**Hand-over after the customer visit: prepaid three-phase energy meter for DIN rail**

The customer lets workshops and market stalls. Tenants run up unpaid bills, so each board needs a four-wire meter that counts energy, deducts it from a credit, and cuts the load at zero. It must keep its switch state through a power cut.

**Supply and wiring**
- 3 x 220/380 V, 50 Hz, up to 80 A lasting, behind 80 A fuses; accuracy class 1.
- Fault: 2.4 kA for 10 ms.
- Copper cables to 25 mm2 come from below, in and out, neutral included.
- From above, in wire to 2.5 mm2: RS-485 for loading credit, two alarm contacts, two pulse outputs.

**Fit**
- Rail IEC 60715, 35 x 7.5 x 1 mm.
- Free space: 160 mm along the rail, 110 mm between cable ducts, 80 mm from the rail's front face to the door.
- The boards' cover plates follow DIN 43880: a window 46 mm high, with 44 mm between rail front and plate for the meter's shoulders.
- No more than 0.8 kg.

**Use**
- Indoors, dusty, -10 to +45 °C. No earth wire is available.
- Insulation: 4 kV AC for a minute, 6 kV impulse.
- IP20, also while the fitter has the terminals uncovered.
- The customer wants a see-through lid over the face, to be opened for wiping. Tenants page through readings with it shut.
- The power terminals get a lid that takes a 1 mm seal wire and can't be unhinged while sealed. It must stay open by itself and leave every clamp screw within reach of a 6 mm driver.
- Both lids open at least 80°.
- The meter comes off the rail with one screwdriver, with a pull of no more than 20 N.

**Business**
- 50,000 a year.
- Factory cost aim: 40 euros. Faulty meters are exchanged, not repaired on site.

**Design reasoning**

## What 80 A and no earth ask for

- **Current:** 3 x 220 V x 80 A = 53 kW passes through a closed plastic box.
- **Clamps:** an M6 screw for 25 mm2 wire is tightened to 2.5 N m. The housing must hold each terminal against that torque.
- **Insulation:** a 6 kV impulse asks for 5.5 mm of air between phases. Without an earth, everything touchable is plastic.
- **Weight:** 0.8 kg is 7.8 N. At half the free depth, 40 mm in front of the rail, it pulls the top of the meter off the rail with 7.8 x 40 / 35 = 9 N.

All heights below are z, from the meter's back; the rail's front face lies at z = 4.5.

## Cutting off 80 A without holding power

| Question | Chosen | Weighed against it | Why the other loses |
|---|---|---|---|
| Cut-off | three latching relays | a contactor | it drops out in a power cut and draws coil power all day |
| Current path | solid bars | tracks on the board | 24 mm2 in 0.07 mm foil needs a track 343 mm wide |
| Power terminals | one row of eight below | inputs above, outputs below | cables come from below; a second lid and seal cost money |
| Rail grip | fixed hooks above, sprung slider below | sprung slider above | the 7.8 N weight would hang on a spring of 9 N |
| Lid hinges | moulded pins that snap in | steel pins | more pieces and assembly work against the 40 euro aim |

## One straight path per phase

Each phase runs terminal, bar, relay, bar, terminal. The bar is 8 x 3 mm: 80 / 24 = 3.3 A/mm2. Its diagonal of 8.5 mm passes the 9 mm bore of the current transformer. One straight bar serves all six places. An unswitched link of 10 x 3 mm joins the two neutral terminals.

Terminals are 11 mm wide at a pitch of 15.5 mm. The 4.5 mm between them is too little air, so ribs stand in between and lengthen the path to 7.0 mm. Where the ribs end, the nearest metal of two phases is the 9 mm washers: 15.5 - 9 = 6.5 mm.

The two halves of the row each move 2 mm outward. The middle screws then stand at x = ±9.75, and a 6 mm driver reaches inward to 9.75 - 3 = 6.75 mm. With a seal pocket 12 mm wide, the open lid would reach 7.3 mm and let the driver pass only when pushed to its 91° stop. The pocket is therefore 10.4 mm wide, and the lid's edge beside it is cut back to 6.5 mm: the 0.25 mm left is more than the lid's side play of 0.2 mm. The row is 123.5 mm long and settles a housing 144 mm wide.

## The stack that sets the shoulders

Relays and transformers lie on the floor at 6.5 mm, and the transformers reach 28.5 mm. The terminals end at 33 mm. An insulating sheet follows at 33.2 mm and the power board at 36.4 to 38 mm. Signal terminals 15 mm high stand on that board and reach 53 mm, so the shoulder lies at 54 mm, which is 49.5 mm in front of the rail. DIN 43880 leaves 44 mm. Saving 5.5 mm would mean a flatter terminal lid and a second, lower board for the signal terminals, with connectors of its own, which works against the 40 euro aim. The shortfall stays open until the customer has answered on the spacers named below.

The main board, with display, lamps and switches, sits in the nose at 62 mm. Stacking headers join the boards.

## Live electronics behind a touchable face

The logic stands on neutral, without a mains transformer, and counts as live. A clear pane therefore covers the display, and plastic keys reach the switches. Only isolated parts cross a 6.4 mm barrier to the signal terminals.

Any one phase can feed the supply. With a lost neutral it sees 380 x 1.1 x √2 = 591 V, so two 400 V capacitors stand in series. Three 12 V, 1 W coils draw 3 x 83 = 250 mA in a pulse, on top of the electronics.

## Lids that open, stay and seal

The clear lid turns on two pins at its lower edge. Two strips of its upper skirt are slit free and snap over 0.5 mm detents. The keys stand 0.8 mm proud of the lid, and 0.35 mm when pressed.

The terminal lid's pins are 2.4 mm one way and 1.7 mm across their flats. Its arms have mouths of 1.4 mm, which snap over the flats when the lid is open; shut, they face the 2.4 mm side and can't pass. Ridges of 0.3 mm bite hold it shut and at 90°. A pierced lug stands through the shut lid for the seal wire.

## Holding and releasing the rail

Three hooks reach 2 mm behind the upper lip. The slider's spring has 0.5 mm wire, 2.5 mm mean diameter and 15 coils: 70,000 x 0.5⁴ / (8 x 2.5³ x 15) = 2.3 N/mm. It presses with 9 N on the rail, which holds the slider at 0.3 mm of its travel; it frees the rail at 13 N and 2 mm, and reaches 15 N at the 3 mm stop.

## Pieces, materials and processes at 50,000 a year

| Piece | Material | Process | What it asks of the shape |
|---|---|---|---|
| Base, case, terminal cover | PC V0 | injection moulding | draft, cored bosses, slides for side holes |
| Front cover | clear PC | injection moulding, polished tool | slides for pivots and slits |
| Keys | ABS V0 | injection moulding | cored, no undercuts |
| Rail slider | acetal | injection moulding | open-and-shut tool |
| Slider spring | stainless steel 304 | coiled | preload |
| Terminals | brass C360, tinned | sawn from bar, drilled, tapped | plain block |
| Phase bars, neutral link | copper ETP, tinned | sheared from strip; bars drilled | straight, strip width |
| Display window; insulating sheet | PC; PC V0 | steel-rule die | flat |
| Overlay, seal label, inspection sticker | PET | steel-rule die | flat |
| Boards | FR4 | etched, placed, soldered | mains gaps |

PC stays stiff beside warm terminals where ABS could soften. The cost aim decides the terminals: a sawn block of stock bar needs no forming tool.

**Bought:** relays, current transformers, signal terminals, display, backlight, lamps, switches, headers and sockets, conical washers, leads and screws.

## Order of assembly

1. Slider and spring go into the base.
2. Bars are brazed to terminals before any plastic is near. Transformers go over the load bars, and the bars are screwed to the relays.
3. The poles are bedded in silicone; neutral and clamp screws follow.
4. Insulating sheet and power board, four screws; leads plug in from the front.
5. Window, overlay, keys and main board go into the case, five screws.
6. The case closes with four screws. Its guide pins enter 8 mm deep and the headers 5.5 mm, so the pins find their holes first.
7. The terminal lid is pushed on open, then the clear lid. After calibration, sticker and seal label follow.

## Check against the brief

| Target | Verdict |
|---|---|
| 160 mm along the rail | met: 144.1 over the seal label |
| 110 mm between ducts | met: 94, and 97 with the slider pulled |
| 80 mm to the door | met: 70.3 over the keys |
| Window 46 mm | met: 45.3 over the lid's grip ribs |
| Shoulders within 44 mm | **missed: 49.5**; the plates need spacers of 5.5 mm, whose fixing is to be agreed with the customer before tooling. The model doesn't have them |
| 0.8 kg | met: 0.70 calculated |
| Rail; release at 20 N or less | rail met: recess 35.4 for the 35 rail; release to be tested: the spring gives 15 N at most, which leaves 5 N for the slider's friction |
| Lids 80° | met one at a time: 95° and 91°; with the terminal lid open, the clear lid stops at about 25° |
| Paging with the lid shut | met: pressed keys still stand 0.35 mm proud |
| State through a power cut | met: the relays latch |
| Counting, credit, cut at zero | not shown here: the meter's software has to prove it before release |
| Seal | met: 2 mm hole for the 1 mm wire; the shut lid can't be unhinged |
| Lid stays open, 6 mm driver | to be tested: it clicks at 90°, and there the driver passes the seal pocket with 0.25 mm to spare and the lid's edge with 27.5 - 25.8 = 1.7 mm; how far the open lid sags in the play of its hinges is to be tested |
| Wire sizes | met: 8 mm bore for 25 mm2; signal clamps for 2.5 mm2 |
| Signals from above | met: four clamps for the alarm contacts, seven for RS-485 and the pulse outputs |
| 80 A lasting | to be tested: about 15 W is lost and there are no vents |
| 2.4 kA, 10 ms | to be tested with the relays |
| 4 kV, 6 kV, no earth | to be tested: touchable faces are plastic; 6.5 mm between phases against 5.5 |
| IP20 | to be tested: brass lies 8.8 mm deep, clamp screws at least 7 mm |
| -10 to +45 °C | to be tested |
| Class 1 | to be tested |
| 40 euros | not costed; served by one bar for six places, sawn terminals and moulded hinges |

**Weak spots:**
- The relay throw is tight at both ends of the range. By estimate, a hot coil on the lowest supply gets 75 % of its rated current; in the cold, the controller keeps backlight and lamps dark during the pulse. The relay's data sheet must confirm that it throws at 75 %; if not, the supply needs a higher coil voltage.
- The mains side of the supply is worked out but untried, and the isolating parts' ratings must be confirmed from data sheets.
- Lips at the joints hold back some dust, but there is no gasket and the signal openings stay open. Whether the customer's dust calls for covers there is to be asked before tooling.
- Repair means opening four screws in a workshop.

design.py (build123d, millimetres) builds the pieces and their assembly, and ends with product, the parts list, where each made piece names the folder of its shop programs. Its other words: bodies: what moves as one, the first standing still; joins: how the copies of a body hold; joints: a tree, each at 0 in the pose drawn; holds_by: the pair that keeps a setting, or hand, or load; stops: copies that meet at the end of a range; followers: pushed along until they touch; springs: their two ends; order: each copy with the way it comes from, and how far; show: about six seconds of the product at work; stands: false if it is held, hung or bolted down; mounted: what a wall, door or bench holds; limbs: a latch, tab or flap that bends as part of its piece; yearly: how many are made in a year; spec: the ratings, loads, sizes and flows of such a product; turn: leaves its place by turning; tools: tool points with their payload; harnesses: wires and cables with their ends, holds and runs, cut to length. Part 1 of 2:

FILE: design.py
"""Prepaid three-phase energy meter for a 35 mm rail, 3 x 220/380 V, 10(80) A.

The pieces are modelled lying on the meter's back: x across, y up from the rail's middle, z toward the user.
"""
from math import copysign, radians, tan

from build123d import *


# Housing
WIDTH, HEIGHT, DEPTH = 144, 88, 74
WALL, THIN, RIB, EDGE, PLAY = 2.6, 1.3, 1.6, 0.8, 0.2
DRAFT, RIB_DRAFT = 1, 0.5
SEAM, SKIRT, JOINT = 37.4, 38.3, 39.5  # the base's rim, the case's rim, the tongue's top between them
DECK, SHOULDER, STEP = 47, 54, 67  # faces under the terminal cover, above the nose and behind the front cover
NOSE, REBATE = 45, 1.2
FLOOR, NOSE_WALL = 6.5, 2.2
CORNER_X, CORNER_Y = 65.2, 36.2
CORNERS = [(i * CORNER_X, j * CORNER_Y) for i in (-1, 1) for j in (-1, 1)]
WELL_D, SCREW_SEAT = 7.4, 41.5
BOSS_D, BOSS_H, PILOT_D, SCREW_HOLE, TOWER = 6.2, 9, 2.4, 3.2, (8.4, 12.4)

# Foot for the IEC 60715 rail 35 x 7.5
RAIL, RAIL_DEPTH, RAIL_SLOT, RAIL_MOUTH, MOUTH_L = 35.4, 4.5, 1.4, 37.5, 10
HOOK_X, HOOK_W, HOOK_REACH = (-46, 0, 46), 16, 2
SLIDER_W, SLIDER_T, SLIDER_END, SLIDER_TRAVEL = 16, 4, -50, 3
RAIL_GRIP, LATCH_REACH = 0.7, 1.7  # the slider's shoulder stands into the recess and presses on the rail's edge
WING, WING_STOP, LIP_T, LIP_L, LIP_Y = 2, -38, 2.2, 4, (-32, -20.25)
SPRING_D, SPRING_WIRE, SPRING_L, SPRING_Y, SPRING_Z = 3, 0.5, 13.5, -35, 2.9

# Face
RIM_W, RIM_TOP, RIM_Z = 140, 20.9, 72.3
PANEL, FACE, FACE_BACK = (134, 38.8), 70.3, 68.5
WINDOW, WINDOW_AT = (47, 22.5), (-34.5, 0.5)
CONTROLS_X, LAMP_PITCH, KEY_PITCH = 34, 8.5, 10.4
LAMPS = [(CONTROLS_X + (i - 2) * LAMP_PITCH, 5.5) for i in range(5)]
KEYS = [(CONTROLS_X + (i - 1.5) * KEY_PITCH, -11) for i in range(4)]
LAMP_D, KEY_D, KEY_TOP = 3, 8, 74.8
KEY_PLAY, SWITCH_TRAVEL = 0.2, 0.25
KEY_TRAVEL = KEY_PLAY + SWITCH_TRAVEL
PANE, PANE_T, PANE_LEDGE = (54, 29.5), 1, 67.9
OVERLAY_T, LABEL_T = 0.25, 0.1
LABEL, LABEL_Y, STICKER_D, STICKER_Y, STICKER_Z = (21, 31), -1, 14, -2.5, 24.5

# Covers
COVER_T, COVER_W, KEY_HOLE = 1.5, 143.4, 9.4
PIVOT, PIVOT_D, COVER_SWING = (-19, 69), 2.6, 95  # y and z of the front cover's axis
DETENT_X, DETENT_W, DETENT_BITE = 11.5, 6, 0.5
GRIP_X, RELIEF_W, SKIRT_T = (-58, -55, 55, 58), 58, 1.2
PIVOT_L, CATCH_X, CATCH_TOP, CATCH_SLIT, CATCH_FLEX = 1.3, (9, 24), 70.2, 1.2, 3.5  # a catch runs from its tip to its root
HINGE, HINGE_D, FLAP_SWING = (-25.6, 51.2), 2.4, 91  # y and z of the terminal cover's axis
HINGE_L, HINGE_FLATS, HINGE_MOUTH, CLICK, ARM_FLEX = 2.6, 1.7, 1.4, 0.3, 3
EAR_X, EAR_Y, EAR_Z = 69.2, -27.8, 53
ARM_T, ARM_SLOT, ARM_ROOT, FLAP_SHOULDER = 1.2, 2.3, -31.8, -35.2
POCKET, LUG, LUG_SLOT, LUG_Y = (10.4, 9), (8, 2), (8.8, 3.6), -40
SEAL_HOLE, SEAL_Z = 2, 49.6
SILL_X, SILL_L, SILL_NOTCH, SILL_Z = (-33.3, 33.3), 52.8, 53.6, 50.8

# Signal terminals: middle, poles, knock-outs to the left and to the right
SIGNAL_ROWS = [(-42.1, 4, 1, 0), (21.6, 7, 2, 2)]
SIGNAL_Y, SIGNAL_PITCH, SIGNAL_SLOT, SIGNAL_H, KNOCKOUT_D, WIRE_NOTCH = 36, 5.08, 5.6, 15, 4.4, 46
BLANK_Y = (41.3, 42.6)  # the wall that shuts the spare places

# Power path, line and load of L1, L2, L3 and N from the left; IEC 60999 clamps for 25 mm2
TERMINAL_PITCH, TERMINAL_W, TERMINAL_L, TERMINAL_H = 15.5, 11, 14, 14
SPREAD = 2  # each half of the row stands off the middle, so that a driver passes the open cover's pocket
TERMINAL_X = [(i - 3.5) * TERMINAL_PITCH + copysign(SPREAD, i - 3.5) for i in range(8)]
*POLE_X, NEUTRAL_X = [x + TERMINAL_PITCH / 2 for x in TERMINAL_X[::2]]
LINE_X, LOAD_X = TERMINAL_X[::2], TERMINAL_X[1:6:2]
PARTITION_X = [(left + right) / 2 for left, right in zip(TERMINAL_X, TERMINAL_X[1:7])]
TERMINAL_Y, TERMINAL_Z, POLE_PLAY = -35, 19, 0.3
TERMINAL_END, TERMINAL_TOP = TERMINAL_Y + TERMINAL_L, TERMINAL_Z + TERMINAL_H
BORE_D, BORE_DEPTH, BORE_Z, BORE_MOUTH = 8, 10.5, 5, 8.8
ENTRY_D, ENTRY_Z, FUNNEL_Y, COLLAR_D = 10.2, TERMINAL_Z + BORE_Z, (-41, -40), 12.8
LEDGE_Z, BAY_W, BAY_Y = 31, 123, -37
CLAMP_D, CLAMP_L, CLAMP_Y, CLAMP_TOP, CLAMP_WELL = 6, 12, 4.5, 37, 6.8
CLAMPS = [(x, TERMINAL_Y + CLAMP_Y) for x in TERMINAL_X]
BAR_W, BAR_T, BAR_Y, BAR_HOLE = 8, 3, (-33, 2), 4.3
BAR_Z = TERMINAL_Z - BAR_T
LINK_L, LINK_W, LINK_Y = TERMINAL_PITCH + BAR_W, 10, TERMINAL_Y + TERMINAL_L / 2
BOLT_D, BOLT_L, BOLT_Y, WASHER_D, WASHER_T = 4, 10, -2.3, 9, 1
CT_D, CT_BORE, CT_L, CT_Y = 22, 9, 11, -12.7
RELAY, RELAY_Y, RELAY_LEADS, BLADE_L, BLADE_COLLAR = (30, 38, 16.5), 2.5, 30, 9.3, 2.5
RELAY_X = [x + SPREAD for x in POLE_X]

# Boards
BOARD_T, PIN_PITCH = 1.6, 2.54
POWER_W, POWER_Y, POWER_Z = 138, (-20, 41), 36.4
REST_X, REST_W, REST_Y = SIGNAL_ROWS[0][0], 10, (40.9, 42)  # under the alarm block a tab of the board lies on a ledge of the wall
POSTS = [(i * CORNER_X, y) for i in (-1, 1) for y in (-12.5, 25)]
SHEET_T, SHEET_Y, SHEET_Z = 0.5, (-25, 38), TERMINAL_TOP + PLAY
PHASE_X = (-46.5, -15.5, 15.5)  # each phase's circuit and the hole for its leads
GUIDES, GUIDE_D, GUIDE_L = [(TERMINAL_X[i], -38.7) for i in (1, 6)], 3, 8
LEAD_HOLE, LEAD_Y, CORNER_NOTCH = (9, 8), 8, 12
MAIN, MAIN_TOP = (137, 39), 62
MAIN_SCREWS = [(i * 64.5, j * 14) for i in (-1, 1) for j in (-1, 1)] + [(8, -14)]
HEADERS, HEADER_PINS, SOCKET_H = [(-64, 3), (64, 3)], 6, 8.5
GLASS, GLASS_T, GLASS_AT, GLASS_PINS, GLASS_PIN_Y = (52, 29), 2.8, (WINDOW_AT[0], -0.5), 20, -15.8
BACKLIGHT, BACKLIGHT_PIN_X, BACKLIGHT_PIN_Y = (52, 25, 2.5), 27.5, -8
SWITCH_H, SWITCH_PINS = 5, (6.5, 4.5)
DIGITS, DIGIT, DIGIT_PITCH, DIGITS_AT = 8, (3.8, 8.5), 4.5, (-0.5, -1)

CUT = Mode.SUBTRACT
UP = (Align.CENTER, Align.CENTER, Align.MIN)
SLOPE = tan(radians(DRAFT))
POWER_TOP = POWER_Z + BOARD_T


def rise(sketch, height, draft=0, mode=Mode.ADD):
    """Extrudes a level sketch up or down, narrowing by the draft."""
    way, solids = Vector(0, 0, height), []
    for face in sketch.faces():
        solid = Solid.extrude(face, way)
        sides = [side for side in solid.faces() if abs(side.normal_at().Z) < 0.5]
        solids.append(solid.draft(sides, Plane(face.center(), z_dir=way), draft) if draft else solid)
    add(solids, mode=mode)


def pad(size, start, end, at=((0, 0),), r=0, draft=0, mode=Mode.ADD):
    """Rectangles (or circles, for one size) at the given places, extruded from one level to another; a negative draft widens them."""
    with BuildSketch(Plane.XY.offset(start)) as outline:
        with Locations(*at):
            if not isinstance(size, tuple):
                Circle(size / 2)
            elif r:
                RectangleRounded(*size, r)
            else:
                Rectangle(*size)
    rise(outline.sketch, end - start, draft, mode)


def strip(width, ys, start, end, xs=(0,), **options):
    """Pads that run from one y to another."""
    pad((width, abs(ys[1] - ys[0])), start, end, [(x, sum(ys) / 2) for x in xs], **options)


def row(middle, count, pitch):
    return [middle + (i - (count - 1) / 2) * pitch for i in range(count)]


def outward(places, dx, dy=0):
    return [(x + copysign(dx, x), y + copysign(dy, y)) for x, y in places]


def entry_bay():
    """The hollow in the base's underside round the collars of the wire entries."""
    with BuildPart() as bay:
        with BuildSketch() as outline:
            with Locations((0, WALL)):
                Rectangle(BAY_W, LEDGE_Z - 2 * WALL, align=(Align.CENTER, Align.MIN))
            Rectangle(SLIDER_W + 2 * (WING + WALL), 2 * FLOOR, mode=CUT)
            with Locations(*[(x, ENTRY_Z) for x in TERMINAL_X]):
                Circle(COLLAR_D / 2, mode=CUT)
        rise(outline.faces().sort_by(SortBy.AREA)[-1], -HEIGHT / 2 - BAY_Y, DRAFT)
    return Plane.XZ.offset(HEIGHT / 2) * bay.part


def wire_entry():
    """The mouth takes the insulation; the long throat passes the conductor and stops the finger of IEC 60529."""
    mouth, throat = ENTRY_D / 2, BORE_D / 2
    with BuildPart() as entry:
        with BuildSketch():
            Polygon((0, -HEIGHT / 2), (mouth, -HEIGHT / 2), (mouth - 0.05, FUNNEL_Y[0]), (throat + 0.05, FUNNEL_Y[1]), (throat, TERMINAL_Y), (0, TERMINAL_Y), align=None)
        revolve(axis=Axis.Y)
    return entry.part


def make_base():
    inside, bottom = (WIDTH - 2 * WALL, HEIGHT - 2 * WALL), 1
    in_wall = HEIGHT / 2 - WALL + 0.4
    with BuildPart() as base:
        pad((WIDTH, HEIGHT), SEAM, 0, r=EDGE + 0.4, draft=DRAFT)
        pad((WIDTH - 2 * REBATE, HEIGHT - 2 * REBATE), SEAM, JOINT, r=EDGE)  # tongue
        pad(inside, JOINT, WALL, r=1.2, draft=DRAFT, mode=CUT)
        # the floor steps over the rail and the slider
        pad((inside[0], RAIL_MOUTH + 2 * WALL), bottom, FLOOR, draft=DRAFT)
        strip(SLIDER_W + 2 * (WING + WALL), (-in_wall, 0), bottom, FLOOR, draft=DRAFT)
        # terminal pockets: a ledge with the wire entries, a notched rear wall, a rib under the bars, corner ribs and partitions
        rib, notch = dict(draft=-RIB_DRAFT), dict(draft=-RIB_DRAFT, mode=CUT)
        front, rear = TERMINAL_Y - POLE_PLAY, TERMINAL_END + POLE_PLAY
        strip(inside[0], (-in_wall, front), LEDGE_Z, bottom, **rib)
        strip(inside[0], (rear, rear + 2), SHEET_Z, bottom, **rib)
        pad((BAR_W + 2 * POLE_PLAY, 6), BAR_Z, SHEET_Z, [(x, rear) for x in TERMINAL_X[:6]], **notch)
        pad((2 * TERMINAL_X[-1] + BAR_W, RIB), BAR_Z, bottom, [(0, LINK_Y)], **rib)
        flanks = sorted({u for x in TERMINAL_X for u in row(x, 2, TERMINAL_PITCH)})
        for ys in ((front - 1, front + RIB), (rear - RIB, rear + 1)):
            strip(TERMINAL_PITCH - TERMINAL_W - 2 * POLE_PLAY, ys, LEDGE_Z, bottom, flanks, **rib)
        strip(RIB, (-in_wall, rear + 2), POWER_Z, bottom, PARTITION_X, **rib)
        # sockets for the case's guide pins
        pad(BOSS_D, JOINT, LEDGE_Z, GUIDES, **rib)
        pad(GUIDE_D + PLAY, LEDGE_Z, JOINT, GUIDES, **notch)
        add(entry_bay(), mode=CUT)
        with Locations(*[(x, 0, ENTRY_Z) for x in TERMINAL_X]):
            add(wire_entry(), mode=CUT)
        # ribs under, before and beside the relays, behind the transformers and under the board's upper edge
        beside = (RELAY[0] + RIB) / 2 + PLAY
        strip(RIB, (RAIL / 2 + 2, in_wall), FLOOR, bottom, [u for x in RELAY_X for u in row(x, 2, 20)], **rib)
        strip(5, (RELAY_Y - PLAY - RIB, RELAY_Y - PLAY), FLOOR + 3, FLOOR, POLE_X)
        strip(RIB, (RELAY_Y + 2, RELAY_Y + 12), FLOOR + 3, FLOOR, [RELAY_X[0] - beside, RELAY_X[1] + beside, RELAY_X[2] - beside, RELAY_X[2] + beside])
        pad((CT_D / 2, RIB), FLOOR + 3, FLOOR, [(x, CT_Y + (CT_L + RIB) / 2 + POLE_PLAY) for x in LOAD_X])
        strip(RIB, (SHEET_Y[1] + 1, in_wall), POWER_Z, bottom, row(RELAY_X[2], 2, RELAY[0] + 5), **rib)
        strip(REST_W + 5, (in_wall, REST_Y[1] + RIB), SEAM, JOINT, [REST_X])
        strip(REST_W + 2, (REST_Y[0], REST_Y[1] + PLAY), POWER_Z, JOINT, [REST_X], **notch)
        pad((RIB, TOWER[1] - 1), SHEET_Z, POWER_Z - BOSS_H, POSTS, **rib)  # they carry the insulating sheet
        # screw bosses stand on towers that are cored from the back
        for places, top in ((CORNERS, JOINT), (POSTS, POWER_Z)):
            pad(TOWER, top - BOSS_H, bottom, outward(places, 1), r=1, **rib)
            pad(BOSS_D, top, top - BOSS_H, places, **rib)
            pad((3, RIB), top - 0.5, top - BOSS_H, outward(places, 3.8), **rib)
            pad((TOWER[0] - 3, TOWER[1] - 3), 0, top - BOSS_H - WALL, outward(places, 1), r=1, draft=RIB_DRAFT, mode=CUT)
            pad(PILOT_D, top, top - BOSS_H, places, mode=CUT)
        # rail recess; the fixed hooks are moulded through windows
        pad((WIDTH, RAIL), RAIL_DEPTH, 0, **notch)
        pad((2 * MOUTH_L, RAIL_MOUTH), RAIL_DEPTH, 0, [(-WIDTH / 2, 0), (WIDTH / 2, 0)], **notch)
        strip(HOOK_W, (RAIL / 2 - HOOK_REACH, RAIL / 2 + 1), RAIL_DEPTH - RAIL_SLOT, 0, HOOK_X, draft=DRAFT)
        strip(HOOK_W, (RAIL / 2 - HOOK_REACH, RAIL / 2), RAIL_DEPTH, FLOOR, HOOK_X, mode=CUT)
        # the slider's channel, its four lips and the spring's post
        strip(SLIDER_W, (-HEIGHT / 2, 0), RAIL_DEPTH, 0, **notch)
        strip(SLIDER_W + 2 * WING, (WING_STOP, 0), RAIL_DEPTH, 0, **notch)
        pad((WING + 1, LIP_L), 0, LIP_T, [(x, y) for x in row(0, 2, SLIDER_W + WING + 1) for y in LIP_Y])
        pad((WING, LIP_L), RAIL_DEPTH, BAR_Z, [(x, y) for x in row(0, 2, SLIDER_W + WING) for y in LIP_Y], **notch)
        strip(SPRING_D - PLAY, (SPRING_Y - 3, SPRING_Y), RAIL_DEPTH, 2.2)
    return base.part


def pivot_pin():
    """It stands out along x, with a lead-in on the side from which the cover is fitted."""
    with BuildPart() as pin:
        Cylinder(PIVOT_D / 2, 2 * PIVOT_L, rotation=(0, 90, 0))
        split(bisect_by=Plane((PIVOT_L, 0, 0.4), z_dir=(-1, 0, -1)))
    return pin.part


def hinge_pin():
    """It stands out along x. Its flats pass the arm's mouth only while the cover is open; the ridge behind it clicks into the arm."""
    half, high = HINGE_FLATS / 2, PLAY + CLICK
    with BuildPart() as pin:
        with BuildSketch(Plane.YZ.offset(-1)):
            Circle(HINGE_D / 2)
            Rectangle(HINGE_FLATS, HINGE_D + 1, mode=Mode.INTERSECT)
        extrude(amount=HINGE_L + 1)
        with BuildSketch() as ridge:
            Polygon((-1, -half), (0, -half), (high, high - half), (high, half - high), (0, half), (-1, half), align=None)
        rise(ridge.sketch, DECK - WALL - HINGE[1])
    return pin.part


def make_case():
    top, half = HEIGHT / 2, NOSE / 2
    nose_front, swing_r = half - (STEP - DECK) * SLOPE, RIM_Z - PIVOT[1]
    with BuildPart() as case:
        pad((WIDTH, HEIGHT), SKIRT, STEP, draft=DRAFT)
        with BuildSketch(Plane.YZ):
            Polygon((-top, SKIRT), (top, SKIRT), (top, SHOULDER), (half, SHOULDER), (nose_front, STEP), (-nose_front, STEP),
                    (-half, DECK), (-top, DECK), align=None)
        extrude(amount=WIDTH, both=True, mode=Mode.INTERSECT)
        fillet([e for e in case.edges() if e.bounding_box().size.Z > 1 or e.center().Y > half + 1 and e.center().Z > DECK], EDGE)
        # rim round the face; its lower edge is rounded about the front cover's axis
        strip(RIM_W, (-nose_front, RIM_TOP), STEP, RIM_Z, draft=DRAFT)
        fillet(case.edges().group_by(Axis.Z)[-1].sort_by(Axis.Y)[0], swing_r)
        pad(PANEL, RIM_Z, FACE, r=0.5, mode=CUT)
        # hollow: rebate for the tongue, body, shoulder and nose
        inner = WIDTH - 2 * WALL
        pad((WIDTH - 2 * (REBATE - PLAY), HEIGHT - 2 * (REBATE - PLAY)), SKIRT, JOINT, r=0.5, mode=CUT)
        for ys, roof in (((WALL - top, top - WALL), DECK - WALL), ((0, top - NOSE_WALL), SHOULDER - WALL),
                         ((NOSE_WALL - half, half - NOSE_WALL), MAIN_TOP + 1.4)):
            strip(inner, ys, JOINT, roof, draft=DRAFT, mode=CUT)
        strip(RIM_W - 4, (WALL + 0.5 - half, RIM_TOP - 2), MAIN_TOP, FACE_BACK, r=1, draft=DRAFT, mode=CUT)
        # display window with a seat for its pane, lamp and key holes; bosses for the main board
        pad((PANE[0] + 3, PANE[1] + 3), FACE_BACK, PANE_LEDGE, [WINDOW_AT], r=1)
        pad((PANE[0] + 2 * PLAY, PANE[1] + 2 * PLAY), FACE - PANE_T, FACE, [WINDOW_AT], r=1, mode=CUT)
        pad((WINDOW[0] + 1, WINDOW[1] + 1), PANE_LEDGE, FACE, [WINDOW_AT], r=1, mode=CUT)
        pad(LAMP_D + 0.3, FACE_BACK, FACE, LAMPS, mode=CUT)
        pad(KEY_D + 2 * PLAY, FACE_BACK, FACE, KEYS, mode=CUT)
        pad(4.8, FACE_BACK, MAIN_TOP, MAIN_SCREWS, draft=RIB_DRAFT)
        pad(1.8, MAIN_TOP, FACE_BACK + 0.5, MAIN_SCREWS, mode=CUT)
        # wells of the four case screws
        for places, mouth in ((CORNERS[::2], DECK), (CORNERS[1::2], SHOULDER)):
            pad((11, 11.8), mouth - 1, JOINT, outward(places, 0.4, 0.8), r=3.5, draft=RIB_DRAFT)
            pad(1.8, JOINT, mouth - WALL, outward(places, 3.7, 4.6), draft=RIB_DRAFT, mode=CUT)
            pad(WELL_D, mouth, SCREW_SEAT, places, draft=RIB_DRAFT, mode=CUT)
        pad(SCREW_HOLE, JOINT, SCREW_SEAT, CORNERS, mode=CUT)
        # towers hold the terminals down, and their narrow wells keep fingers from the screws
        pad(CLAMP_WELL + 2 * THIN, DECK - 1, TERMINAL_TOP + 0.1, CLAMPS, draft=RIB_DRAFT)
        pad(4.4, DECK - 1, JOINT, outward(CLAMPS[::7], 3.5, 2.7), draft=RIB_DRAFT)  # webs to the corner wells
        pad(CLAMP_WELL, TERMINAL_TOP, DECK, CLAMPS, draft=-RIB_DRAFT, mode=CUT)
        # guide pins find the base before the headers find their sockets
        pad(GUIDE_D, DECK - WALL, JOINT - GUIDE_L, GUIDES, draft=RIB_DRAFT)
        chamfer(case.edges().group_by(Axis.Z)[0], 0.7)
        strip(SILL_L, (0.4 - top, 0.4 + COVER_T - top), DECK, SILL_Z, SILL_X, draft=DRAFT)  # sills that meet the terminal cover
        # signal terminals: screwdriver slots with the knock-outs that stay, and wire notches in the top, which are open only before the blocks
        for x, poles, left, right in SIGNAL_ROWS:
            places = row(x + (right - left) * SIGNAL_PITCH / 2, poles + left + right, SIGNAL_PITCH)
            middle, length = (places[0] + places[-1]) / 2, places[-1] - places[0] + SIGNAL_SLOT
            pad((length + 1, SIGNAL_SLOT + 1), SHOULDER - WALL, SHOULDER - THIN, [(middle, SIGNAL_Y)], r=1, mode=CUT)
            with BuildSketch(Plane.XY.offset(SHOULDER)):
                with Locations((middle, SIGNAL_Y)):
                    SlotOverall(length, SIGNAL_SLOT)
                for spare in places[:left] + places[left + poles:]:
                    with Locations((spare, SIGNAL_Y)):
                        Circle(KNOCKOUT_D / 2, mode=CUT)
                        Rectangle(1.5, SIGNAL_SLOT + 1, mode=CUT)
                        Rectangle(3.5, 1, align=(Align.MAX if spare < x else Align.MIN, Align.CENTER), mode=CUT)
            extrude(amount=-THIN, mode=CUT)
            strip(length + 2 * THIN, BLANK_Y, JOINT, SHOULDER - WALL, [middle], draft=-RIB_DRAFT)
            strip(length, (BLANK_Y[1], top + 1), SKIRT, WIRE_NOTCH, [middle], draft=DRAFT, mode=CUT)
            pad((poles * SIGNAL_PITCH - 2 * PLAY, 2 * WALL + 1), SKIRT, WIRE_NOTCH, [(x, top)], draft=DRAFT, mode=CUT)
        # sealing lug
        pad(LUG, DECK, SHOULDER, [(0, LUG_Y)], r=0.5, draft=RIB_DRAFT)
        with Locations((0, LUG_Y, SEAL_Z)):
            Cylinder(SEAL_HOLE / 2, 3, rotation=(90, 0, 0), mode=CUT)
        # ears and pins of the terminal cover; pivots of the front cover
        for side in (-1, 1):
            strip(2.5, (EAR_Y, 1 - half), DECK, EAR_Z, [side * (EAR_X + 1.25)], draft=DRAFT)
            pad((HINGE_L + PLAY, HINGE_FLATS), HINGE[1], DECK - WALL, [(side * (EAR_X - HINGE_L / 2), HINGE[0])], mode=CUT)
            add(Location((side * EAR_X, *HINGE), 90 + 90 * side) * hinge_pin())
            with Locations(Location((side * RIM_W / 2, *PIVOT), (0, side * 90, 0))):
                Cylinder(swing_r + 0.5, 3, align=UP, mode=CUT)
                Box(2 * swing_r + 1, 5, 3, align=(Align.CENTER, Align.MAX, Align.MIN), mode=CUT)
            add(Location((side * RIM_W / 2, *PIVOT), 90 - 90 * side) * pivot_pin())
        # detents of the front cover, with ramps of 45 degrees both ways
        crest, start = half - SKIRT_T + DETENT_BITE, CATCH_TOP + DETENT_BITE + 0.05
        with BuildSketch(*[Plane.YZ.offset(x) for x in (-DETENT_X, DETENT_X)]):
            Polygon((crest - 1.2, start - 1.2), (crest, start), (crest, start + 0.3), (crest - 1.2, start + 1.5), align=None)
        extrude(amount=DETENT_W / 2, both=True)
    return case.part


def make_front_cover():  # it is bowed to spread its ears over the pivots
    back, rear = DEPTH - COVER_T, STEP + PLAY
    with BuildPart() as cover:
        pad((COVER_W, NOSE), PIVOT[1] - 4, DEPTH, draft=RIB_DRAFT)
        fillet([e for e in cover.edges() if e.center().Z > rear and e.center().Y > -1], 1)
        strip(RIM_W + 2 * PLAY, (-NOSE, RIM_TOP + PLAY), PIVOT[1] - 4, back, draft=RIB_DRAFT, mode=CUT)
        with BuildSketch(Plane.YZ):  # skirt and round ears
            with Locations((0, rear)):
                Rectangle(2 * NOSE, DEPTH, align=(Align.CENTER, Align.MAX))
            with Locations(PIVOT):
                Rectangle(NOSE, NOSE, align=Align.MAX)
                Circle(back - PIVOT[1], mode=CUT)
                Circle(PIVOT_D / 2 + 0.1)
        extrude(amount=WIDTH, both=True, mode=CUT)
        pad(KEY_HOLE, back, DEPTH, KEYS, mode=CUT)
        chamfer(cover.edges().filter_by(GeomType.CIRCLE).group_by(Axis.Z)[-1], 0.25)
        strip(RELIEF_W, (0, NOSE / 2 - SKIRT_T), rear, back, draft=RIB_DRAFT, mode=CUT)
        # two lengths of the skirt are slit free, and spring over the detents
        tip, root = CATCH_X
        pad((CATCH_SLIT, 3), rear, back, [(side * (tip - CATCH_SLIT / 2), NOSE / 2) for side in (-1, 1)], mode=CUT)
        with BuildSketch(Plane.XZ):
            with Locations(*[(side * (tip - CATCH_SLIT + root) / 2, (CATCH_TOP + back) / 2) for side in (-1, 1)]):
                RectangleRounded(root - tip + CATCH_SLIT, back - CATCH_TOP, 0.8)
        extrude(amount=-NOSE, mode=CUT)
        pad((1, 0.8), rear, DEPTH - 1, [(x, NOSE / 2 - 0.1) for x in GRIP_X], draft=RIB_DRAFT)  # grip ribs
    return cover.part


def flap_outline():
    edge, low, arm = WIDTH / 2 - PLAY, PLAY - HEIGHT / 2, EAR_X - PLAY
    with BuildSketch() as outline:
        Polygon((0, low), (edge, low), (edge, FLAP_SHOULDER), (arm, ARM_ROOT), (arm, 0), (0, 0), align=None)
        mirror(about=Plane.YZ)
        fillet(outline.vertices().filter_by_position(Axis.Y, FLAP_SHOULDER, ARM_ROOT), 2)
    return outline.sketch


def make_terminal_cover():
    outline, low, arm = Pos(Z=DECK) * flap_outline(), PLAY - HEIGHT / 2, EAR_X - PLAY
    back, knuckle = SHOULDER - COVER_T, SHOULDER - HINGE[1]
    hollow = offset(outline, -ARM_T)
    with BuildPart() as cover:
        rise(outline, SHOULDER - DECK, RIB_DRAFT)
        fillet(cover.edges().group_by(Axis.Z)[-1], 0.5)
        rise(hollow, back - DECK, RIB_DRAFT, CUT)
        with BuildSketch(Plane.YZ):  # knuckles with their holes, whose mouths face the nose
            Polygon((ARM_ROOT, DECK), (0, DECK), (0, SHOULDER), (HINGE[0], SHOULDER), (HINGE[0], HINGE[1] - knuckle), align=None)
            with Locations(HINGE):
                Circle(knuckle, mode=CUT)
                Circle(HINGE_D / 2 + 0.1)
                Rectangle(2 * knuckle, HINGE_MOUTH, align=(Align.MIN, Align.CENTER))
        extrude(amount=WIDTH, both=True, mode=CUT)
        # the ears' ridges lie in these grooves when the cover is shut, and in the mouths when it is open
        pad((2 * CLICK + 0.1, HINGE_MOUTH), DECK, HINGE[1], [(x, HINGE[0]) for x in (-arm, arm)], mode=CUT)
        # slots that let the arms spring over the ridges
        strip(ARM_SLOT, (ARM_ROOT, 0), back, SHOULDER, row(0, 2, 2 * (arm - ARM_T - 0.1) - ARM_SLOT), r=1.1, mode=CUT)
        pad((SILL_NOTCH, 4), DECK, SILL_Z + PLAY, [(x, low) for x in SILL_X], draft=DRAFT, mode=CUT)  # room for the driver when open
        # pocket round the sealing lug
        strip(POCKET[0] + 2 * ARM_T, (low + 0.5, low + POCKET[1] + COVER_T), back, DECK, draft=RIB_DRAFT)
        with Locations(*[Location((side * (POCKET[0] / 2 + ARM_T), low, DECK), (0, 45, 0)) for side in (-1, 1)]):
            Box(COVER_T, 3 * POCKET[1], COVER_T, mode=CUT)  # chamfers for the driver
        strip(POCKET[0], (low - 2, low + POCKET[1]), SHOULDER, DECK + COVER_T, r=0.8, draft=RIB_DRAFT, mode=CUT)
        pad(LUG_SLOT, DECK, back, [(0, LUG_Y + 0.4)], mode=CUT)
    return cover.part


def make_key():
    stem = MAIN_TOP + SWITCH_H + KEY_PLAY
    with BuildPart() as key:
        pad(KEY_D + 0.1, FACE_BACK, KEY_TOP, draft=RIB_DRAFT)
        fillet(key.edges().group_by(Axis.Z)[-1], 1.2)
        pad((KEY_PITCH - 0.4,) * 2, FACE_BACK - 1, FACE_BACK, r=1)  # square flange: the neighbours keep it upright
        pad(KEY_D - 2 * THIN, FACE_BACK - 1, KEY_TOP - COVER_T, draft=RIB_DRAFT, mode=CUT)
        pad(2.2, KEY_TOP - COVER_T, stem, draft=RIB_DRAFT)
    return key.part


def make_slider():
    front = RAIL_DEPTH - PLAY
    back, latch, wide = front - SLIDER_T, RAIL_DEPTH - RAIL_SLOT, SLIDER_W - 2 * PLAY
    root, barb = RAIL_GRIP - RAIL / 2, (SEAM - front) * SLOPE - HEIGHT / 2
    tip, foot = root + LATCH_REACH, -RAIL / 2 - PLAY
    with BuildPart() as slider:
        with BuildSketch(Plane.YZ):  # the rail's lip runs up the ramp, whose foot lies outside the recess
            Polygon((SLIDER_END, back), (foot, back), (tip, latch - 0.5), (tip, latch), (root, latch), (root, front), (SLIDER_END, front), align=None)
        extrude(amount=wide / 2, both=True)
        strip(wide + 2 * WING, (WING_STOP + SLIDER_TRAVEL, foot), LIP_T + PLAY, front)
        with BuildSketch(Plane.XY.offset(back)):  # barbs catch under the base
            Polygon((wide / 2, barb), (wide / 2, barb - 2.5), (wide / 2 + 0.8, barb - 0.5), (wide / 2 + 0.8, barb), align=None)
            mirror(about=Plane.YZ)
        extrude(amount=SLIDER_T, dir=(0, 0, 1))
        strip(THIN, (SLIDER_END - 1, SPRING_Y), back, front, row(0, 2, wide - 3 * THIN), r=0.5, mode=CUT)
        strip(SPRING_D + PLAY, (SPRING_Y - 0.5, SPRING_Y + SPRING_L), SPRING_Z - SPRING_D / 2 - 0.1, front, mode=CUT)
        strip(SPRING_D + PLAY, (SLIDER_END, SPRING_Y), 2, front, mode=CUT)  # way for the post
        strip(3.4, (SPRING_Y + 2, root - 2), 2, front, row(0, 2, 9.6), r=0.5, mode=CUT)
        strip(6.5, (SLIDER_END + 2.5, SLIDER_END + 5), back, front, r=0.5, mode=CUT)  # eye for a screwdriver
    return slider.part


def make_spring():
    with BuildPart() as spring:
        pad(SPRING_D, 0, SPRING_L)
        pad(SPRING_D - 2 * SPRING_WIRE, 0, SPRING_L, mode=CUT)
    return spring.part


def make_terminal():
    with BuildPart() as terminal:
        strip(TERMINAL_W, (0, TERMINAL_L), 0, TERMINAL_H)
        with BuildSketch(Plane.XY.offset(BORE_Z)):
            Polygon((0, 0), (BORE_MOUTH / 2, 0), (BORE_D / 2, (BORE_MOUTH - BORE_D) / 2), (BORE_D / 2, BORE_DEPTH), (0, BORE_DEPTH + 0.3 * BORE_D), align=None)
        revolve(axis=Axis((0, 0, BORE_Z), (0, 1, 0)), mode=CUT)
        pad(CLAMP_D, BORE_Z, TERMINAL_H, [(0, CLAMP_Y)], mode=CUT)
    return terminal.part


def make_phase_bar():
    with BuildPart() as bar:
        strip(BAR_W, BAR_Y, 0, BAR_T)
        pad(BAR_HOLE, 0, BAR_T, [(0, BOLT_Y)], mode=CUT)
    return bar.part


def make_neutral_link():
    with BuildPart() as link:
        pad((LINK_L, LINK_W), 0, BAR_T)
    return link.part


def make_overlay():
    with BuildPart() as overlay:
        pad((PANEL[0] - 0.4, PANEL[1] - 0.4), 0, OVERLAY_T, r=0.5)
        pad(WINDOW, 0, OVERLAY_T, [WINDOW_AT], r=1, mode=CUT)
        pad(LAMP_D + 3 * PLAY, 0, OVERLAY_T, LAMPS, mode=CUT)
        pad(KEY_D + 5 * PLAY, 0, OVERLAY_T, KEYS, mode=CUT)
    return overlay.part


def make_display_window():  # it keeps a finger from the live display; its edges lie on a ledge under the overlay
    with BuildPart() as pane:
        pad(PANE, 0, PANE_T, r=1)
    return pane.part


def make_seal_label():
    with BuildPart() as label:
        with BuildSketch():
            Ellipse(LABEL[0] / 2, LABEL[1] / 2)
        extrude(amount=LABEL_T)
    return label.part


def make_inspection_sticker():
    with BuildPart() as sticker:
        pad(STICKER_D, 0, LABEL_T)
    return sticker.part


def deck(ys, thickness):
    """The outline that the power board and the sheet under it share."""
    strip(POWER_W, ys, 0, thickness, r=1)
    pad((CORNER_NOTCH,) * 2, 0, thickness, CORNERS[1::2], r=1, mode=CUT)
    pad(LEAD_HOLE, 0, thickness, [(x, LEAD_Y) for x in PHASE_X], r=1.5, mode=CUT)


def make_insulating_sheet():
    with BuildPart() as sheet:
        deck(SHEET_Y, SHEET_T)
        pad((BOSS_D + 8.6, BOSS_D + 0.6), 0, SHEET_T, outward(POSTS, 4), r=1, mode=CUT)
        strip(3, (-HEIGHT, TERMINAL_END + 2.7), 0, SHEET_T, PARTITION_X, mode=CUT)
        strip(5, (-HEIGHT, TERMINAL_END + 0.5), 0, SHEET_T, LINE_X, r=1, mode=CUT)  # ways for the voltage leads
    return sheet.part


def header_pins(places=((0, 0),)):
    return [(u, v) for x, y in places for u in row(x, 2, PIN_PITCH) for v in row(y, HEADER_PINS, PIN_PITCH)]


def switch_pins(places=((0, 0),)):
    return [(u, v) for x, y in places for u in row(x, 2, SWITCH_PINS[0]) for v in row(y, 2, SWITCH_PINS[1])]


def display_pins():
    return [(x, GLASS_AT[1] + GLASS_PIN_Y) for x in row(GLASS_AT[0], GLASS_PINS, PIN_PITCH)]


def make_power_board():
    with BuildPart() as board:
        deck(POWER_Y, BOARD_T)
        strip(REST_W, REST_Y, 0, BOARD_T, [REST_X])
        pad(SCREW_HOLE, 0, BOARD_T, POSTS, mode=CUT)
        pad(1, 0, BOARD_T, header_pins(HEADERS), mode=CUT)
        pad(1.3, 0, BOARD_T, [(u, SIGNAL_Y) for x, poles, *_ in SIGNAL_ROWS for u in row(x, poles, SIGNAL_PITCH)], mode=CUT)
    return board.part


def make_main_board():
    with BuildPart() as board:
        pad(MAIN, 0, BOARD_T, r=1)
        pad(2.4, 0, BOARD_T, MAIN_SCREWS, mode=CUT)
        pad(1, 0, BOARD_T, header_pins(HEADERS), mode=CUT)
        pad(1.1, 0, BOARD_T, switch_pins(KEYS), mode=CUT)
        pad(0.9, 0, BOARD_T, display_pins(), mode=CUT)
        pad(0.9, 0, BOARD_T, [(u, y) for x, y in LAMPS for u in row(x, 2, PIN_PITCH)], mode=CUT)
        pad(0.9, 0, BOARD_T, [(WINDOW_AT[0] + BACKLIGHT_PIN_X, y) for y in row(BACKLIGHT_PIN_Y, 2, PIN_PITCH)], mode=CUT)
    return board.part


# Bought parts

def make_relay():
    with BuildPart() as relay:
        strip(RELAY[0], (0, RELAY[1]), 0, RELAY[2], r=1)
        strip(7, (RELAY_LEADS, RELAY[1] - 2), RELAY[2], RELAY[2] + 4)  # outlet of the leads
    return relay.part


def make_relay_blade():
    with BuildPart() as blade:
        strip(BAR_W, (RELAY_Y - BLADE_L, RELAY_Y), -BAR_T, 0)
        pad(BAR_W - 1, -BAR_T - BLADE_COLLAR, 0, [(0, BOLT_Y)])  # pressed-in nut
        pad(BOLT_D, -BAR_T - BLADE_COLLAR, 0, [(0, BOLT_Y)], mode=CUT)
    return blade.part


def make_current_transformer():
    with BuildPart() as transformer:
        with BuildSketch(Plane.XZ):
            Circle(CT_D / 2)
            Rectangle(CT_D / 2, CT_D / 2, align=(Align.CENTER, Align.MAX))  # foot
            Circle(CT_BORE / 2, mode=CUT)
        extrude(amount=CT_L / 2, both=True)
    return transformer.part


def make_signal_block(poles):
    xs = row(0, poles, SIGNAL_PITCH)
    with BuildPart() as block:
        strip(poles * SIGNAL_PITCH, (-4, 5), 0, SIGNAL_H - 2)
        pad(4.9, SIGNAL_H - 2, SIGNAL_H, [(x, 0) for x in xs])
        pad(3.8, 7, SIGNAL_H, [(x, 0) for x in xs], mode=CUT)
        strip(3.8, (-2.4, 5), 1.5, 8.5, xs, mode=CUT)
        pad(1, 0, 1.5, [(x, 0) for x in xs], mode=CUT)
    return block.part


def make_signal_clamps(poles):
    places = [(x, 0) for x in row(0, poles, SIGNAL_PITCH)]
    with BuildPart() as clamps:
        pad((3.8, 4.8), 1.5, 8.5, places)
        pad((2.6, 4.8), 2.5, 6.5, places, mode=CUT)
        pad(1, -3.5, 1.5, places)
        pad(3.6, 8.5, SIGNAL_H - 0.8, places)
        pad((0.6, 4), SIGNAL_H - 1.6, SIGNAL_H, places, mode=CUT)
    return clamps.part


def make_header():
    top = MAIN_TOP - BOARD_T - SOCKET_H - POWER_TOP
    with BuildPart() as header:
        for z in (0, top - 3):
            pad((5, HEADER_PINS * PIN_PITCH), z, z + 2.5)
        pad((0.64, 0.64), -3, top + 5.5, header_pins())
    return header.part


def make_socket():
    with BuildPart() as socket:
        pad((5, HEADER_PINS * PIN_PITCH), -SOCKET_H, 0)
        pad((0.7, 0.7), -SOCKET_H, -2, header_pins(), mode=CUT)
        pad((0.6, 0.3), 0, 3, header_pins())
    return socket.part


def make_display():
    (wide, tall), stroke = DIGIT, 0.8
    with BuildPart() as glass:
        pad(GLASS, 0, GLASS_T)
        pad((GLASS[0], 5), GLASS_T / 2, GLASS_T, [(0, -GLASS[1] / 2)], mode=CUT)  # ledge for the pins
        with BuildSketch(Plane.XY.offset(GLASS_T)):
            with Locations(DIGITS_AT), GridLocations(DIGIT_PITCH, 0, DIGITS, 1):
                with GridLocations(0, (tall - stroke) / 2, 1, 3):
                    Rectangle(wide - 2 * stroke - 0.2, stroke)
                with GridLocations(wide - stroke, tall / 2, 2, 2):
                    Rectangle(stroke, tall / 2 - 0.3)
        extrude(amount=0.05)
    return glass.part


def make_display_pin():
    with BuildPart() as pin:
        strip(0.6, (0, 3), GLASS_T / 2, GLASS_T / 2 + 0.3)
        pad((0.6, 0.3), -6, GLASS_T / 2 + 0.3)
    return pin.part


def make_backlight():
    with BuildPart() as light:
        pad(BACKLIGHT[:2], 0, BACKLIGHT[2])
        pad((5, BACKLIGHT[1] - 2), 0, BACKLIGHT[2], [(BACKLIGHT[0] / 2, 0)])
        pad((0.5, 0.5), -3, 0, [(BACKLIGHT_PIN_X, y - WINDOW_AT[1]) for y in row(BACKLIGHT_PIN_Y, 2, PIN_PITCH)])
    return light.part


def make_led():
    with BuildPart() as led:
        pad(LAMP_D, 0, FACE + 0.5 - MAIN_TOP)
        fillet(led.edges().group_by(Axis.Z)[-1], 1)
        pad(4, 0, 4.5)  # spacer and flange
        pad((0.5, 0.5), -3, 0, [(x, 0) for x in row(0, 2, PIN_PITCH)])
    return led.part


def make_switch():
    with BuildPart() as switch:
        pad((6, 6), 0, 3.5)
        pad(3.7, SWITCH_H - 2.3 - KEY_TRAVEL, 3.5, mode=CUT)
        pad((0.6, 0.7), -3.5, 1.3, switch_pins())
    return switch.part


def make_switch_button():
    with BuildPart() as button:
        pad(3.5, SWITCH_H - 2.3, SWITCH_H)
    return button.part


def make_washer():  # pressed flat
    with BuildPart() as washer:
        pad(WASHER_D, 0, WASHER_T)
        pad(BAR_HOLE, 0, WASHER_T, mode=CUT)
    return washer.part


def make_bar_screw():
    with BuildPart() as screw:
        pad(BOLT_D, -BOLT_L, 0)
        pad(7, 0, BOLT_D)
        with BuildSketch(Plane.XY.offset(BOLT_D)):
            RegularPolygon(1.5, 6, major_radius=False)
        extrude(amount=-2.4, mode=CUT)
    return screw.part


def make_tapping_screw(d, length):
    with BuildPart() as screw:
        with BuildSketch(Plane.XZ) as section:
            Polygon((0, -length), (0.1 * d, -length), (d / 2, 0.8 * d - length), (d / 2, 0), (0.95 * d, 0), (0.95 * d, 0.83 * d), (0, 0.83 * d), align=None)
            fillet(section.vertices().sort_by_distance((d, d))[0], 0.35 * d)
        revolve(axis=Axis.Z)
        for size in ((d, 0.2 * d), (0.2 * d, d)):
            pad(size, 0.4 * d, d, mode=CUT)
    return screw.part


def make_clamp_screw():
    with BuildPart() as screw:
        pad(CLAMP_D, -CLAMP_L, 0)
        chamfer(screw.edges().group_by(Axis.Z)[0], 0.6)
        with BuildSketch():
            RegularPolygon(1.5, 6, major_radius=False)
        extrude(amount=-3.5, mode=CUT)
    return screw.part


STAND = Location((0, 0, -SLIDER_END), (90, 0, 0))  # from lying on its back to upright
FRONT, BACK, ABOVE, BELOW, LEFT, RIGHT = [0, -1, 0], [0, 1, 0], [0, 0, 1], [0, 0, -1], [-1, 0, 0], [1, 0, 0]


def at(x=0, y=0, z=0):
    return STAND * Pos(x, y, z)


def point(x, y, z):
    return [round(v, 3) for v in at(x, y, z).position]

if __name__ == "__main__":
    key, terminal, bar, clamp_screw = make_key(), make_terminal(), make_phase_bar(), make_clamp_screw()
    relay, blade, transformer, display_pin = make_relay(), make_relay_blade(), make_current_transformer(), make_display_pin()
    header, socket, led, switch, button = make_header(), make_socket(), make_led(), make_switch(), make_switch_button()
    screw, small_screw, bar_screw, washer = make_tapping_screw(2.9, 9.5), make_tapping_screw(2.2, 8), make_bar_screw(), make_washer()
    (alarm_x, alarm_poles, *_), (bus_x, bus_poles, *_) = SIGNAL_ROWS
    assembly = Compound(children=[
        at() * make_base(),  # Base-1
        at() * make_case(),  # Case-1
        at() * make_front_cover(),  # Front cover-1
        at() * make_terminal_cover(),  # Terminal cover-1
        at() * make_slider(),  # Rail slider-1
        at(0, SPRING_Y, SPRING_Z) * Rot(X=-90) * make_spring(),  # Slider spring-1
        at(z=FACE) * make_overlay(),  # Overlay-1
        at(*WINDOW_AT, FACE - PANE_T) * make_display_window(),  # Display window-1
        at(-WIDTH / 2, LABEL_Y, SEAM) * Rot(Y=-90) * make_seal_label(),  # Seal label-1
        at((SEAM - STICKER_Z) * SLOPE - WIDTH / 2, STICKER_Y, STICKER_Z) * Rot(Y=-90 - DRAFT) * make_inspection_sticker(),  # Inspection sticker-1
        *[at(x, y) * key for x, y in KEYS],  # Key
        *[at(x, TERMINAL_Y, TERMINAL_Z) * terminal for x in TERMINAL_X],  # Terminal
        *[at(x, y, CLAMP_TOP) * clamp_screw for x, y in CLAMPS],  # Clamp screw
        *[at(x, 0, BAR_Z) * bar for x in TERMINAL_X[:6]],  # Phase bar
        at(NEUTRAL_X, LINK_Y, BAR_Z) * make_neutral_link(),  # Neutral link-1
        *[at(x, RELAY_Y, FLOOR) * relay for x in RELAY_X],  # Relay
        *[at(x, 0, BAR_Z) * blade for x in TERMINAL_X[:6]],  # Relay blade
        *[at(x, BOLT_Y, TERMINAL_Z) * washer for x in TERMINAL_X[:6]],  # Conical washer
        *[at(x, BOLT_Y, TERMINAL_Z + WASHER_T) * bar_screw for x in TERMINAL_X[:6]],  # Bar screw
        *[at(x, CT_Y, FLOOR + CT_D / 2) * transformer for x in LOAD_X],  # Current transformer
        at(z=SHEET_Z) * make_insulating_sheet(),  # Insulating sheet-1
        at(z=POWER_Z) * make_power_board(),  # Power board-1
        at(alarm_x, SIGNAL_Y, POWER_TOP) * make_signal_block(alarm_poles),  # Alarm block-1
        at(alarm_x, SIGNAL_Y, POWER_TOP) * make_signal_clamps(alarm_poles),  # Alarm block clamps-1
        at(bus_x, SIGNAL_Y, POWER_TOP) * make_signal_block(bus_poles),  # Bus block-1
        at(bus_x, SIGNAL_Y, POWER_TOP) * make_signal_clamps(bus_poles),  # Bus block clamps-1
        *[at(x, y, POWER_TOP) * header for x, y in HEADERS],  # Header
        *[at(x, y, MAIN_TOP - BOARD_T) * socket for x, y in HEADERS],  # Socket
        at(z=MAIN_TOP - BOARD_T) * make_main_board(),  # Main board-1
        at(*WINDOW_AT, MAIN_TOP) * make_backlight(),  # Backlight-1
        at(*GLASS_AT, MAIN_TOP + BACKLIGHT[2]) * make_display(),  # Display-1
        *[at(x, y, MAIN_TOP + BACKLIGHT[2]) * display_pin for x, y in display_pins()],  # Display pin
        *[at(x, y, MAIN_TOP) * led for x, y in LAMPS],  # LED
        *[at(x, y, MAIN_TOP) * switch for x, y in KEYS],  # Switch
        *[at(x, y, MAIN_TOP) * button for x, y in KEYS],  # Switch button
        *[at(x, y, SCREW_SEAT) * screw for x, y in CORNERS],  # Case screw
        *[at(x, y, POWER_TOP) * screw for x, y in POSTS],  # Power board screw
        *[at(x, y, MAIN_TOP - BOARD_T) * Rot(X=180) * small_screw for x, y in MAIN_SCREWS],  # Main board screw
    ])


def copies(name, last, first=1):
    return [f"{name}-{i}" for i in range(first, last + 1)]


def put(names, way=FRONT, travel=50):
    return {"put": [names] if isinstance(names, str) else names, "from": way, "travel": travel}


def limb(name, cover, side, xs, ys, zs, root, flex):
    """A springy part of a cover, given for the right side, where a positive flex bends it clockwise as seen from the front."""
    return {"name": name, "of": cover, "box": [list(corner) for corner in zip(sorted(side * x for x in xs), ys, zs)],
            "at": point(side * root[0], root[1], zs[0]), "axis": BACK if side * flex > 0 else FRONT, "range": [0, abs(flex)]}


def pole_steps(n):
    """Terminals and bars are brazed and tinned, the transformer is threaded on, and the bars are screwed to the relay's blades."""
    pair = lambda name: copies(name, 2 * n, 2 * n - 1)
    return {"group": f"pole {n}", "steps": [{"put": pair("Phase bar")}, put(pair("Terminal")), put(f"Current transformer-{n}", ABOVE),
                                            put([f"Relay-{n}", *pair("Relay blade")], ABOVE), put(pair("Conical washer")), put(pair("Bar screw"))]}


def voltage_lead(n, net, colour):
    """It is soldered to its line terminal on the bench, and pushed onto a tab of the power board from the front."""
    terminal = f"Terminal-{2 * n - 1}"
    start = {"on": terminal, "by": "solder", "at": point(LINE_X[n - 1], TERMINAL_END - 2, TERMINAL_TOP), "out": FRONT, "after": terminal}
    return {"name": f"Voltage lead {n}", "after": "@power board", "ends": {"terminal": start, "tab": {"board": "Power board-1", "ref": f"J{n}", "by": "flag 2.8"}},
            "runs": [["terminal", 32, "tab"]], "wires": [[net, "terminal.1", "tab.1", f"AWG22 PTFE {colour}", 0.02]]}


def plug_lead(unit, ref, start, out, run, amps, wires):
    """The leads of a bought unit pass through the sheet and the power board and plug in on top."""
    return {"name": f"{unit} leads", "after": "@power board",
            "ends": {"unit": {"on": unit, "by": "lead", "at": start, "out": out, "row": RIGHT, "pitch": 1.2}, "plug": {"board": "Power board-1", "ref": ref, "keyed": "printed phase number"}},
            "runs": [{"via": ["unit", *run, "plug"], "cover": "twisted"}],
            "wires": [[net, f"unit.{pin}", f"plug.{pin}", f"AWG26 PTFE {colour}", amps] for pin, (net, colour) in enumerate(wires, 1)]}


def transformer_lead(n, x):
    run = [52, point(x + 3, LEAD_Y - 4, 28), point(x + 2, LEAD_Y, POWER_Z), point(x + 5, LEAD_Y, 52)]
    return plug_lead(f"Current transformer-{n}", f"J{n + 4}", point(LOAD_X[n - 1], CT_Y + CT_L / 2, FLOOR + CT_D - 3), ABOVE, run, 0.04, [(f"I{n}P", "white"), (f"I{n}N", "black")])


def relay_lead(n, x):
    run = [62, point(x - 1, LEAD_Y + 4, 28), point(x - 2, LEAD_Y, POWER_Z), point(x - 5, LEAD_Y, 53)]
    wires = [("COIL_A", "red"), (f"AUX{n}", "yellow"), ("GND", "black"), ("COIL_B", "blue")]
    return plug_lead(f"Relay-{n}", f"J{n + 8}", point(RELAY_X[n - 1], RELAY_Y + RELAY_LEADS, FLOOR + RELAY[2] + 2), BELOW, run, 0.09, wires)


RELAY_NAME = "latching relay 90 A 250 V AC, one pole, 38 x 30 x 16.5, tinned blades with M4 nuts, coil 12 V 1 W and auxiliary contact with leads"
DISPLAY_NAME = "segment LCD glass 8 digits, 20 pins at 2.54, 52 x 29"
SWITCH_NAME = "tactile switch 6 x 6 x 5, through-hole, 1.6 N"
BLOCK_NAME = "rising-clamp screw terminal block 15 high, {} poles at 5.08 mm, 2.5 mm2, 300 V, 10 A"
GREY = "#cdd0d0 plastic"
PHASES, KEY_NUMBERS, SIDES = (1, 2, 3), (1, 2, 3, 4), ((1, -1), (2, 1))

product = {
    "name": "Prepaid three-phase DIN rail energy meter",
    "yearly": 50000,
    "pieces": {
        "Base": {"folder": "base", "material": "PC V0", "finish": GREY},
        "Case": {"folder": "case", "material": "PC V0", "finish": GREY},
        "Front cover": {"folder": "front_cover", "material": "PC", "finish": "clear"},
        "Terminal cover": {"folder": "terminal_cover", "material": "PC V0", "finish": GREY},
        "Key": {"folder": "key", "material": "ABS V0", "finish": "#e0701a plastic"},
        "Rail slider": {"folder": "rail_slider", "material": "acetal (POM)", "finish": "white plastic"},
        "Slider spring": {"folder": "slider_spring", "material": "stainless steel 304", "finish": "stainless steel"},
        "Overlay": {"folder": "overlay", "material": "PET", "finish": "#aeb2bf plastic"},
        "Display window": {"folder": "display_window", "material": "PC", "finish": "clear"},
        "Seal label": {"folder": "seal_label", "material": "PET", "finish": "#d2b238 plastic"},
        "Inspection sticker": {"folder": "inspection_sticker", "material": "PET", "finish": "clear"},
        "Insulating sheet": {"folder": "insulating_sheet", "material": "PC V0", "finish": "black plastic"},
        "Terminal": {"folder": "terminal", "material": "brass C360", "finish": "tin"},
        "Phase bar": {"folder": "phase_bar", "material": "copper ETP", "finish": "tin"},
        "Neutral link": {"folder": "neutral_link", "material": "copper ETP", "finish": "tin"},
        "Power board": {"folder": "power_board", "material": "FR4", "finish": "green plastic"},
        "Main board": {"folder": "main_board", "material": "FR4", "finish": "green plastic"},
        "Relay": {"bought": RELAY_NAME, "material": "PBT", "finish": "black plastic", "grams": 45},
        "Relay blade": {"bought": RELAY_NAME, "material": "copper", "finish": "tin", "grams": 2.2,
                        "threads": [{"male": False, "d": BOLT_D, "pitch": 0.7, "from": [0, BOLT_Y, 0], "to": [0, BOLT_Y, -BAR_T - BLADE_COLLAR]}]},
        "Current transformer": {"bought": "current transformer 10(80) A, 2000:1, class 0.1, potted, with leads", "material": "PBT", "finish": "blue plastic", "grams": 14},
        "Alarm block": {"bought": BLOCK_NAME.format(4), "material": "pa66", "finish": "#c8c8c4 plastic", "grams": 2},
        "Alarm block clamps": {"bought": BLOCK_NAME.format(4), "material": "brass, tinned", "finish": "zinc steel", "grams": 3},
        "Bus block": {"bought": BLOCK_NAME.format(7), "material": "pa66", "finish": "#c8c8c4 plastic", "grams": 3.5},
        "Bus block clamps": {"bought": BLOCK_NAME.format(7), "material": "brass, tinned", "finish": "zinc steel", "grams": 5},
        "Header": {"bought": "stacking pin header 2x6, 2.54 mm pitch, two bars", "material": "brass, gold flash", "finish": "black plastic", "grams": 1.4},
        "Socket": {"bought": "pin header, female 2x6, 2.54 mm pitch, 8.5 mm high", "material": "phosphor bronze in PBT", "finish": "black plastic", "grams": 0.6},
        "Backlight": {"bought": "LED backlight panel 52 x 25 x 2.5, white, 3 V 15 mA", "material": "acrylic", "finish": "white plastic", "grams": 4.5},
        "Display": {"bought": DISPLAY_NAME, "material": "glass", "finish": "#74786e plastic", "grams": 10},
        "Display pin": {"bought": DISPLAY_NAME, "material": "tinned bronze", "finish": "tin", "grams": 0.02},
        "LED": {"bought": "LED lamp 3 mm, diffused, 2 V 5 mA, on a spacer", "material": "epoxy", "finish": "#85898d plastic", "grams": 0.2},
        "Switch": {"bought": SWITCH_NAME, "material": "pa6", "finish": "black plastic", "grams": 0.25},
        "Switch button": {"bought": SWITCH_NAME, "material": "pom", "finish": "grey plastic", "grams": 0.03},
        "Conical washer": {"bought": "conical spring washer DIN 6796, 4.3 x 9 x 1", "material": "spring steel", "finish": "zinc steel", "grams": 0.4},
        "Bar screw": {"bought": "ISO4762 M4x10", "finish": "zinc steel"},
        "Clamp screw": {"bought": "ISO4026 M6x12", "finish": "zinc steel"},
        "Case screw": {"bought": "TAPPING 2.9x9.5", "finish": "blackened steel"},
        "Power board screw": {"bought": "TAPPING 2.9x9.5"},
        "Main board screw": {"bought": "TAPPING 2.2x8"},
    },
    "bodies": {"meter": ["Base-1"], "front cover": ["Front cover-1"], "terminal cover": ["Terminal cover-1"], "slider": ["Rail slider-1"],
               **{f"key {n}": [f"Key-{n}"] for n in KEY_NUMBERS}, **{f"switch {n}": [f"Switch button-{n}"] for n in KEY_NUMBERS}},
